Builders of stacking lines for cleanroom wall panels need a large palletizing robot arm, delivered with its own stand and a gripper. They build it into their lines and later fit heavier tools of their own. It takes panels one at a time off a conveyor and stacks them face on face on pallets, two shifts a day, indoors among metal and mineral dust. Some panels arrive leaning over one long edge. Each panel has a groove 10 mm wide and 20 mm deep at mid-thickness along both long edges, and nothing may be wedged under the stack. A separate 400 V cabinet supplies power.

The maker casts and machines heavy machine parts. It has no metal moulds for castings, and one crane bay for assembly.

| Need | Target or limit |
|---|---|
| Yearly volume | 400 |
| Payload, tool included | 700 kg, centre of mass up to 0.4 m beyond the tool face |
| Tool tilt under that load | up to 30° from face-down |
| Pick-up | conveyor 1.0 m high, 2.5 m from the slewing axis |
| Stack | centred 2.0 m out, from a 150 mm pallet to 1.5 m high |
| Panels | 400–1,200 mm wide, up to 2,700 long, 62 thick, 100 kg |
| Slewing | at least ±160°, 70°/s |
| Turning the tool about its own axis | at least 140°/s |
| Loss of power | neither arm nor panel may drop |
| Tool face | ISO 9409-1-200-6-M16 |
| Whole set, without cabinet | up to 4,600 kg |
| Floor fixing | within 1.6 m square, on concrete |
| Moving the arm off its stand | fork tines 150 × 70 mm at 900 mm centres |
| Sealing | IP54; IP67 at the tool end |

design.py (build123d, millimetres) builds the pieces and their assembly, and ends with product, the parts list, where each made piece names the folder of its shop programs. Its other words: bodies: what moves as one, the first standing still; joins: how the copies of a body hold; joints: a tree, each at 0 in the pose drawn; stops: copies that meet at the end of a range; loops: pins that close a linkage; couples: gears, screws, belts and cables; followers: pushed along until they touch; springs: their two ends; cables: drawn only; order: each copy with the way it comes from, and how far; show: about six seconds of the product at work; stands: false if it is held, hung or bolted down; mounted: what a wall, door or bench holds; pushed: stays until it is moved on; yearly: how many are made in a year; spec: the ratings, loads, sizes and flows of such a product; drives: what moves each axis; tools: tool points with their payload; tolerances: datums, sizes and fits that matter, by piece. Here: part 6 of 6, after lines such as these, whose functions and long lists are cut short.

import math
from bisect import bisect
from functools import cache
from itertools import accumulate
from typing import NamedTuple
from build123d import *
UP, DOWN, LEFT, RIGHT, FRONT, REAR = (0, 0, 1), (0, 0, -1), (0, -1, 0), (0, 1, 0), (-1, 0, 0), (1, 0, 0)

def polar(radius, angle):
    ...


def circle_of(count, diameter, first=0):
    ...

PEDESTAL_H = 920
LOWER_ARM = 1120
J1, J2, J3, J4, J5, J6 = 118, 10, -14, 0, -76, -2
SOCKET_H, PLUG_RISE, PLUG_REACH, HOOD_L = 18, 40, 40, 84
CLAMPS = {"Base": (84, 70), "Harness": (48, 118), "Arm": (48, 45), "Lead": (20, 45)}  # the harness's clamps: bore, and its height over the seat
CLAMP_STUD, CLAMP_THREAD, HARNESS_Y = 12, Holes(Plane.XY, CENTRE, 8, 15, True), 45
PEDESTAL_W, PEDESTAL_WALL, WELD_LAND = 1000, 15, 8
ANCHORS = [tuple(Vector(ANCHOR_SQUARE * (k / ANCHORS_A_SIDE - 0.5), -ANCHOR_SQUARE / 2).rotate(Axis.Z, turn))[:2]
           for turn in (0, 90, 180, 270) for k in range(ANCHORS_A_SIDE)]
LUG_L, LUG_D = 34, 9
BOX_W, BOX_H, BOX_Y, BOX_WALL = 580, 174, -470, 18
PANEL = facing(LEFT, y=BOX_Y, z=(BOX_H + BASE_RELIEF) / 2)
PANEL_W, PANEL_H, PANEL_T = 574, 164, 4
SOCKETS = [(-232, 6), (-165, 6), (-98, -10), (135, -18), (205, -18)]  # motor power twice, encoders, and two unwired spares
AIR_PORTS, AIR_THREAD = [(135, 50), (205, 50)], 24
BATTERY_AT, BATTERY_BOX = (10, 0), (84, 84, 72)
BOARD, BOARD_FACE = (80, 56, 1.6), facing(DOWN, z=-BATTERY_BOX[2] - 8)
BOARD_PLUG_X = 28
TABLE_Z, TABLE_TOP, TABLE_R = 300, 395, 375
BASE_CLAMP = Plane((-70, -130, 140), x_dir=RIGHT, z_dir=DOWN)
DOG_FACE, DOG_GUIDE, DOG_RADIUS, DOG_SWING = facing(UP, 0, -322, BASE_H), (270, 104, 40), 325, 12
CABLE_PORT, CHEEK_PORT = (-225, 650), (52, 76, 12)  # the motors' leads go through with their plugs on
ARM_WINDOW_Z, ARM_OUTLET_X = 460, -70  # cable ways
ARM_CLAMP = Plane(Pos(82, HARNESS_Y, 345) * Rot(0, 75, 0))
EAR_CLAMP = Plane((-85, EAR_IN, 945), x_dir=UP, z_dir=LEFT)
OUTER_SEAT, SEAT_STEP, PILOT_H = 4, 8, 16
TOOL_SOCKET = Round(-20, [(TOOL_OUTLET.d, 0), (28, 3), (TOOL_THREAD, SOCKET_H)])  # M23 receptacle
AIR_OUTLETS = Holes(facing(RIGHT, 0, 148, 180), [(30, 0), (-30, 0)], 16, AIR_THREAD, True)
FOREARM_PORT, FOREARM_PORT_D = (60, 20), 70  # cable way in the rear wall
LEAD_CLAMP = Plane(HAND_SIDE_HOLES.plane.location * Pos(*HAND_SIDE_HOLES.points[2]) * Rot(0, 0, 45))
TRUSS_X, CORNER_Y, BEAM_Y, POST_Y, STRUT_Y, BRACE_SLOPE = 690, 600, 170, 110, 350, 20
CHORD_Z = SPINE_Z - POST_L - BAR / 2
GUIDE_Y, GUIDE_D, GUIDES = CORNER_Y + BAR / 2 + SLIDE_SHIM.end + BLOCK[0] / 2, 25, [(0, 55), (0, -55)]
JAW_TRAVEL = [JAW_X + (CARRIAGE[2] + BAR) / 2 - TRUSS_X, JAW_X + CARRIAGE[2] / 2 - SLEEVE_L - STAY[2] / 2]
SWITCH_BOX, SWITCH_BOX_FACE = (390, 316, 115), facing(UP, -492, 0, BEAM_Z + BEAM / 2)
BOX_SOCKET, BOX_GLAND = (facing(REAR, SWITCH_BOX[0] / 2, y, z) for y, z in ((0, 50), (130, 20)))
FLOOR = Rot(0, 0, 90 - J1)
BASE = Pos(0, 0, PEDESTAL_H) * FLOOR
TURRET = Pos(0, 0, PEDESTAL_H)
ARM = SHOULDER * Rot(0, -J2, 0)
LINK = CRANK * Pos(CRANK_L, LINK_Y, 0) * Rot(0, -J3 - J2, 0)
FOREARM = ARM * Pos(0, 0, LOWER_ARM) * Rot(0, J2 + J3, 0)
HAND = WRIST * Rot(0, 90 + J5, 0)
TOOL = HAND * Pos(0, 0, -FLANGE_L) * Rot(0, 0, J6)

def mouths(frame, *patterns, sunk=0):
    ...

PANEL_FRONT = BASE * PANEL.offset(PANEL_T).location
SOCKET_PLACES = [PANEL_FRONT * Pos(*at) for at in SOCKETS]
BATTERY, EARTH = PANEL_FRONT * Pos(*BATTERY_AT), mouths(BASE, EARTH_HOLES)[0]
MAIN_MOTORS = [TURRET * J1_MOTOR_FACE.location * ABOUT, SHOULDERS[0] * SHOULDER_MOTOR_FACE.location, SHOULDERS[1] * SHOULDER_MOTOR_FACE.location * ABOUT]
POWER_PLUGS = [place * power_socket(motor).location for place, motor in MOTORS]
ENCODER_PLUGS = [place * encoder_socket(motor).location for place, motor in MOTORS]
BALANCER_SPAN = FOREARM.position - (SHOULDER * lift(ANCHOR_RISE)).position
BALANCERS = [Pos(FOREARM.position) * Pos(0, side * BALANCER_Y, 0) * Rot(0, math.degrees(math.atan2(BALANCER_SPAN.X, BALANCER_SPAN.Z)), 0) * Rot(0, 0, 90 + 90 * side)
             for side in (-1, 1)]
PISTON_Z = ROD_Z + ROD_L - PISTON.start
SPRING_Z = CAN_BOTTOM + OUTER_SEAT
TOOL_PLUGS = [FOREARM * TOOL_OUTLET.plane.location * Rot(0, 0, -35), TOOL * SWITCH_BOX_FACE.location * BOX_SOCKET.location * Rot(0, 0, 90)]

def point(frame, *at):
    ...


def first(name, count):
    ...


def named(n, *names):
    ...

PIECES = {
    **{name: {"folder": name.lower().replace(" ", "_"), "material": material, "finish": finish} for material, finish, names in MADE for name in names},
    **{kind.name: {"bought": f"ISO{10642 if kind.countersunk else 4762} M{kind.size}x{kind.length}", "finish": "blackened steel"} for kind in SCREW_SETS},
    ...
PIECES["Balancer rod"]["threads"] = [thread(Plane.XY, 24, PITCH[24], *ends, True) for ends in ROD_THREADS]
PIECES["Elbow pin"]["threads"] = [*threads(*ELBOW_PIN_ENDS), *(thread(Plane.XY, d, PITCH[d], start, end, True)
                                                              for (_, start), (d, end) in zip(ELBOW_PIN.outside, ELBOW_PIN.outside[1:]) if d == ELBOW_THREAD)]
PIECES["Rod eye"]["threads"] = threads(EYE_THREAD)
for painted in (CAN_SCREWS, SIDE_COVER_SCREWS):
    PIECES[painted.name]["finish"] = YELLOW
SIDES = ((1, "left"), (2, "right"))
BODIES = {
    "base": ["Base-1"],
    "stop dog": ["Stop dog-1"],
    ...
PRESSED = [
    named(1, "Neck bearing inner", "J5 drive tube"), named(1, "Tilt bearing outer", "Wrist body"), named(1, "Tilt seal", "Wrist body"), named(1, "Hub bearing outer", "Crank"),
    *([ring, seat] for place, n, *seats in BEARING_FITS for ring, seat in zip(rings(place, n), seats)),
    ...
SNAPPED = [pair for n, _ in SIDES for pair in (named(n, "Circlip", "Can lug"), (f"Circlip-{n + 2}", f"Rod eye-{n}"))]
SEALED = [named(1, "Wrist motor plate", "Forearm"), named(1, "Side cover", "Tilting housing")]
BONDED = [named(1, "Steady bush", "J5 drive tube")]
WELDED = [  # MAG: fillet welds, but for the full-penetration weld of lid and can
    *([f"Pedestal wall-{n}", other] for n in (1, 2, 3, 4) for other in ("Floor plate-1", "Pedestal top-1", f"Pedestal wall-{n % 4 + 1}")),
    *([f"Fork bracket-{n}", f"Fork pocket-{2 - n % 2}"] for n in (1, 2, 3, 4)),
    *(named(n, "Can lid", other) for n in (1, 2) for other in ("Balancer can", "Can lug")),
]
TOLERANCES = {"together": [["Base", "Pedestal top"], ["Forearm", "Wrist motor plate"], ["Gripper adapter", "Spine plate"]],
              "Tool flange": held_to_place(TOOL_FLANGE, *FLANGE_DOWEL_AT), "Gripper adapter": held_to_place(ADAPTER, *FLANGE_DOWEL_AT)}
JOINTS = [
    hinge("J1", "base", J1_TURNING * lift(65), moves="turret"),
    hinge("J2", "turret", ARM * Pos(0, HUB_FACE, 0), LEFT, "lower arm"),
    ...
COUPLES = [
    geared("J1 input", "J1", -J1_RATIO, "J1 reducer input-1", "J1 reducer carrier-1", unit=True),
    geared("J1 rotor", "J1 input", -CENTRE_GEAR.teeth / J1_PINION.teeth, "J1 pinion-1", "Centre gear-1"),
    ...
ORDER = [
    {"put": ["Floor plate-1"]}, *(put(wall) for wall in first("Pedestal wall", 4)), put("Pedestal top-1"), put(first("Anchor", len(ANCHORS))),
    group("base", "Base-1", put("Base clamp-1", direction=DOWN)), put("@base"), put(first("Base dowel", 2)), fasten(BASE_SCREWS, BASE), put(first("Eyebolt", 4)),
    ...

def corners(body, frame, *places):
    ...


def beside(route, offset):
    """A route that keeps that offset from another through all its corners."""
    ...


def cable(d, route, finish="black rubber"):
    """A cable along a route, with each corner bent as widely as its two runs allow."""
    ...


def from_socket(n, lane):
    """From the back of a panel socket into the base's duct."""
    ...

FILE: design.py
def round_the_base(route):
    """From the duct through the base's clamp, round the slack loop and up the pipe to a route on the turret. It lies untwisted at J1 = 0."""
    x, y, _ = route[0][1]
    return beside(BASE_LOOP, Vector(x, y).rotate(Axis.Z, -J1))[::-1] + route


def through_clamp(body, frame, seat, kind, *ends):
    return corners(body, frame * seat.location, *((x, 0, CLAMPS[kind][1]) for x in ends))


def to_plug(body, plug, straight=80):
    return corners(body, plug, (0, -PLUG_REACH - straight, PLUG_RISE), (0, -PLUG_REACH, PLUG_RISE))


def up_the_pipe(x, y, *onward):
    return corners("turret", TURRET, (x, y, 370), (x, y, HARNESS_Z), *onward)


def motor_lead(d, socket, lane, trunk, offset, *tail):
    return cable(d, from_socket(socket, lane) + round_the_base(beside(trunk, Vector(*offset))) + [corner for part in tail for corner in part])


def cheek_trunk(x, side):
    px, pz = CABLE_PORT
    return up_the_pipe(x, 25 * side, (px, 222 * side, HARNESS_Z), (px, 222 * side, pz), (px, 400 * side, pz))


# The harness is clamped on both sides of each axis. J1's half turn either way spreads over the 1.3 m from the base's clamp to the turret, 140 degrees a metre.
# The wrist's leads lie in a slack loop under the shoulder, and in another round the elbow's spacer
HARNESS_Z, LOOP_Z = TABLE_TOP + CLAMPS["Harness"][1], BASE_CLAMP.origin.Z - CLAMPS["Base"][1]
BASE_LOOP = corners("base", BASE, (0, 0, 230), (0, 0, LOOP_Z), (235, 0, LOOP_Z), (150, 215, LOOP_Z)) + through_clamp("base", BASE, BASE_CLAMP, "Base", 345, -150)
MAIN_TRUNKS = [up_the_pipe(30, 0), cheek_trunk(10, -1), cheek_trunk(10, 1)]
ARM_TRUNK = (up_the_pipe(-22, 0, (-415, 0, HARNESS_Z), (-415, HARNESS_Y, 665), (-10, HARNESS_Y, 665), (-60, HARNESS_Y, 1040))
             + through_clamp("lower arm", ARM, ARM_CLAMP, "Arm", 70, -107) + corners("lower arm", ARM, (EAR_CLAMP.origin.X, HARNESS_Y, ARM_WINDOW_Z))
             + through_clamp("lower arm", ARM, EAR_CLAMP, "Harness", 45) + corners("forearm", FOREARM, (-92, 20, 10)))
WRIST_TRUNK = ARM_TRUNK + corners("forearm", FOREARM, (-75, 20, 135), (70, 35, 135), (150, *FOREARM_PORT), (395, *FOREARM_PORT))
WRIST_BRANCHES = [corners("forearm", FOREARM, (395, 250, 130), (395, 250, 370)), corners("forearm", FOREARM, (440, 20, 125)), []]
TOOL_BRANCH = corners("forearm", FOREARM, (-65, 75, 175), (-400, 80, 205)) + corners("forearm", TOOL_PLUGS[0], (0, 0, -70), (0, 0, TOOL_SOCKET.start))
# The gripper's lead is a plugged spiral cord, 20 over its coils, that stretches to four times its length. A clamp on the hand shares it out:
# a whole turn of J4 draws 1 m more from the 0.9 m ahead of the clamp, and one of J6 0.9 m more from the 0.7 m behind it. Its coils aren't drawn
TOOL_CORD = (to_plug("forearm", TOOL_PLUGS[0], 190)[::-1] + corners("forearm", FOREARM, (-1030, 130, 470)) + corners("hand", HAND, (0, 110, 175), (-150, 175, 110))
             + through_clamp("hand", HAND, LEAD_CLAMP, "Lead", -80, 140) + corners("flange", TOOL, (0, 340, 80)) + to_plug("flange", TOOL_PLUGS[1], 280))
STRANDS = circle_of(6, 24)


def air_hose(n, offset):
    """From a coupling in the panel, with the wrist's leads, to its outlet beside the elbow."""
    return cable(8, corners("base", PANEL_FRONT * Pos(*AIR_PORTS[n]), (0, 0, -AIR_THREAD), (0, 0, -90)) + round_the_base(beside(ARM_TRUNK, Vector(*offset)))
                 + corners("forearm", FOREARM, (-100 - 15 * n, -55, 165 - 15 * n)) + corners("forearm", mouths(FOREARM, AIR_OUTLETS)[n], (0, 0, -215), (0, 0, -AIR_THREAD)), "blue plastic")


def controller_lead(n, d):
    """From a panel plug in a bight across the pedestal, twice round the spare coil on its side, and away along the floor."""
    x, z, y, side = SOCKETS[n][0], PEDESTAL_H + PANEL.origin.Z + SOCKETS[n][1], -600 - 24 * n, PEDESTAL_W / 2 + 30 + 24 * n
    coil = [(side + 9 * k, y * (250 + 12 * n), 630 + z * (230 - 14 * n)) for k, (y, z) in enumerate([(-1, 1), (1, 1), (1, -1), (-1, -1)] * 2 + [(-1, 1), (1, 1)])]
    return cable(d, corners("base", FLOOR, (x, BOX_Y - PANEL_T - 28 - HOOD_L, z), (x, -760, z), (-130, y - 40, 700), (30, y, 310), (400, y, 300), (side, -520, 560), *coil,
                            (side + 60, 300, 200), (780, 420 + 24 * n, d / 2), (1100, 560 + 24 * n, d / 2)))


# Supplies; those from the controller's cabinet come through the three panel plugs:
#   motor power, 3 x 400 V from the six-axis amplifier: plug 1 to J1, J2 and J3 (35 A at stall, 70 A peak each, 4 x 6 mm2), plug 2 to J4, J5 and J6 (16 A, 33 A peak each, 4 x 2.5 mm2)
#   brakes, 90 V DC, 0.5 A each, from the amplifier's brake outputs: one pair in each motor's power lead
#   encoders, 5 V DC, 0.3 A each, with their serial lines to the amplifier, which also report the motors' thermal protectors: plug 3
#   encoder backup, 6 V, under 1 mA: four cells through the backup board's fuse and diode to socket 3
#   gripper, 24 V DC, 10 A, and its bus: plug 3 (two contacts a pole), the tool lead, the spiral cord, the servo driver in the switch box, and from there the grip motor
#   protective earth: 16 mm2 to the base's earth screw, and one core in each motor's power lead; the supplies' fuses and overload trips are in the cabinet
#   air, two lines for pneumatic tools, from the panel to the forearm; this gripper uses neither
# The two-channel stop circuit (stop buttons, gate, enabling switch) drops the cabinet's contactors: motor power, brake and gripper supplies go off, and the brakes close.
CABLES = [
    *(motor_lead(14, 0, (0, 16 * (k - 1)), trunk, (4, 0), to_plug("turret", POWER_PLUGS[k], 75 if k else 205)) for k, trunk in enumerate(MAIN_TRUNKS)),
    *(motor_lead(7, 2, (-10, 16 * (k - 1)), trunk, (-8, 0), [] if k else corners("turret", MAIN_MOTORS[0], (95, -127, 65)), to_plug("turret", ENCODER_PLUGS[k], 128 if k else 215))
      for k, trunk in enumerate(MAIN_TRUNKS)),
    *(motor_lead(11, 1, (0, 16 * (k - 1)), WRIST_TRUNK, STRANDS[2 * k], branch, to_plug("forearm", POWER_PLUGS[k + 3])) for k, branch in enumerate(WRIST_BRANCHES)),
    *(motor_lead(7, 2, (0, 16 * (k - 1)), WRIST_TRUNK, STRANDS[2 * k + 1], [(body, p + (12, 0, 3)) for body, p in branch], to_plug("forearm", ENCODER_PLUGS[k + 3], 120))
      for k, branch in enumerate(WRIST_BRANCHES)),
    motor_lead(10, 2, (10, -16), ARM_TRUNK, (0, 0), TOOL_BRANCH),
    cable(CLAMPS["Lead"][0], TOOL_CORD, "#8f9488 plastic"),
    cable(8, corners("flange", TOOL * SWITCH_BOX_FACE.location * BOX_GLAND.location, (0, 0, SOCKET_H), (0, 0, 100))
          + corners("flange", TOOL, (-100, BEAM_Y, 30), (620, BEAM_Y, 36), (800, 330, 10), (800, GUIDE_Y, -120), (800, GUIDE_Y, CHORD_Z + 28))),
    cable(3, corners("base", BATTERY, (BATTERY_BOX[0] / 2, 0, -50), (70, 0, -50), (70, 0, -110), (BOARD_PLUG_X, 0, -110), (BOARD_PLUG_X, 0, BOARD_FACE.origin.Z - BOARD[2])), "red plastic"),
    cable(3, corners("base", BATTERY, (-BOARD_PLUG_X, 0, BOARD_FACE.origin.Z - BOARD[2]), (-BOARD_PLUG_X, 0, -110), (-66, 8, -110), (-66, 8, -70))
          + corners("base", SOCKET_PLACES[2], (11, 18, -40), (11, 18, -16)), "red plastic"),
    *(controller_lead(n, d) for n, d in enumerate((22, 22, 16))),
    cable(8, corners("base", EARTH, *((x, 0, LUG_D / 2) for x in (LUG_L, 74, 132)), (132, 0, -90), (132, 0, -680)) + corners("base", FLOOR, (560, 380, 170), (780, 492, 4), (1100, 632, 4)),
          "#a8b432 plastic"),
    *(air_hose(n, polar(20, angle)) for n, angle in enumerate((60, -60))),
]


def drive(axis, motor, n, rated, peak, speed, **more):
    return {"joint": axis, "by": named(n, f"{motor} motor stator", f"{motor} motor rotor"), "rated": rated, "peak": peak, "speed": speed, "brake": True, **more}


product = {
    "name": "Six-axis palletizing robot, 700 kg, with panel gripper",
    "yearly": 400,
    "pieces": PIECES,
    "bodies": BODIES,
    "joins": [[*pair, how] for how, pairs in (("press", PRESSED), ("weld", WELDED), ("snap", SNAPPED), ("glue", SEALED + BONDED)) for pair in pairs],
    "tolerances": TOLERANCES,
    "joints": JOINTS,
    "loops": [{"between": ["link", "forearm"], "at": point(LINK, 0, 0, LOWER_ARM), "axis": RIGHT},
              *({"between": [f"{side} rod", "turret"], "at": point(BALANCERS[n - 1], 0, 0, -BALANCER_SPAN.length), "axis": RIGHT} for n, side in SIDES)],
    "stops": [{"joint": "grip", "at": end, "between": pair} for end, pair in zip(JAW_TRAVEL, (named(1, "Carriage", "End block"), named(1, "Bush sleeve", "Shaft stay")))]
    + [{"joint": "stop dog", "at": end, "between": named(1, "Stop dog", "Dog guide")} for end in (-2 * DOG_SWING, 0)],
    "followers": [{"joint": "stop dog", "between": named(1, "Stop dog", "Turret"), "pushed": True}],
    "couples": COUPLES,
    "springs": [{"copy": f"{name}-{n}", "from": [f"{side} can", point(BALANCERS[n - 1], 0, 0, SPRING_Z + step)], "to": [f"{side} rod", point(BALANCERS[n - 1], 0, 0, PISTON_Z - step)]}
                for n, side in SIDES for name, step in (("Balancer spring", 0), ("Inner spring", SEAT_STEP))],
    # Rated torque is stall torque x ratio x 0.8, or the reducer's rating if less. With 700 kg, gripper included, J2 holds 9 kN m at most beyond its balancers' share.
    # With the forearm level J3 holds 8.9 kN m with the tool down, and 12.3 with the wrist straight and loaded to J5's rating.
    "drives": [drive("J1", "Main", 1, 8800, 17500, 80), drive("J2", "Main", 3, 12500, 22500, 80), drive("J3", "Main", 2, 12500, 22500, 80),
               drive("J4", "Wrist", 1, 3400, 8500, 100), drive("J5", "Wrist", 2, 3400, 8500, 100, **{"with": "J4"}), drive("J6", "Wrist", 3, 1725, 4300, 160, **{"with": "J5"}),
               {"joint": "grip", "by": ["Grip motor case-1", "Grip motor output-1"], "rated": 600, "peak": 1200, "speed": 40}],
    "tools": [{"on": "Tool flange-1", "at": point(TOOL), "payload_kg": 700}],
    "cables": CABLES,
    "order": ORDER,
    "show": [{"move": {"J1": -118, "J2": 38, "J3": -18, "J5": 18, "grip": JAW_TRAVEL[0]}, "seconds": 1.7},
             {"move": {"J2": 49, "J3": -29, "J5": 29}, "seconds": 0.6},
             {"move": {"grip": 2.5}, "seconds": 0.6},
             {"move": {"J2": 5, "J3": 12, "J5": -12}, "seconds": 0.9},
             {"move": {"J1": -30, "J4": 25, "J5": 15, "J6": 45}, "seconds": 1.3},
             {"move": {"J1": 62, "J2": 62, "J3": -40, "J4": 0, "J5": 40, "J6": 90}, "seconds": 1.7},
             {"move": {"grip": JAW_TRAVEL[0]}, "seconds": 0.6}],
    "stands": False,
    "mounted": ["Floor plate-1", *first("Anchor", len(ANCHORS))],
    "spec": {"grams": (2800 + 1150 + 200) * 1000},
}
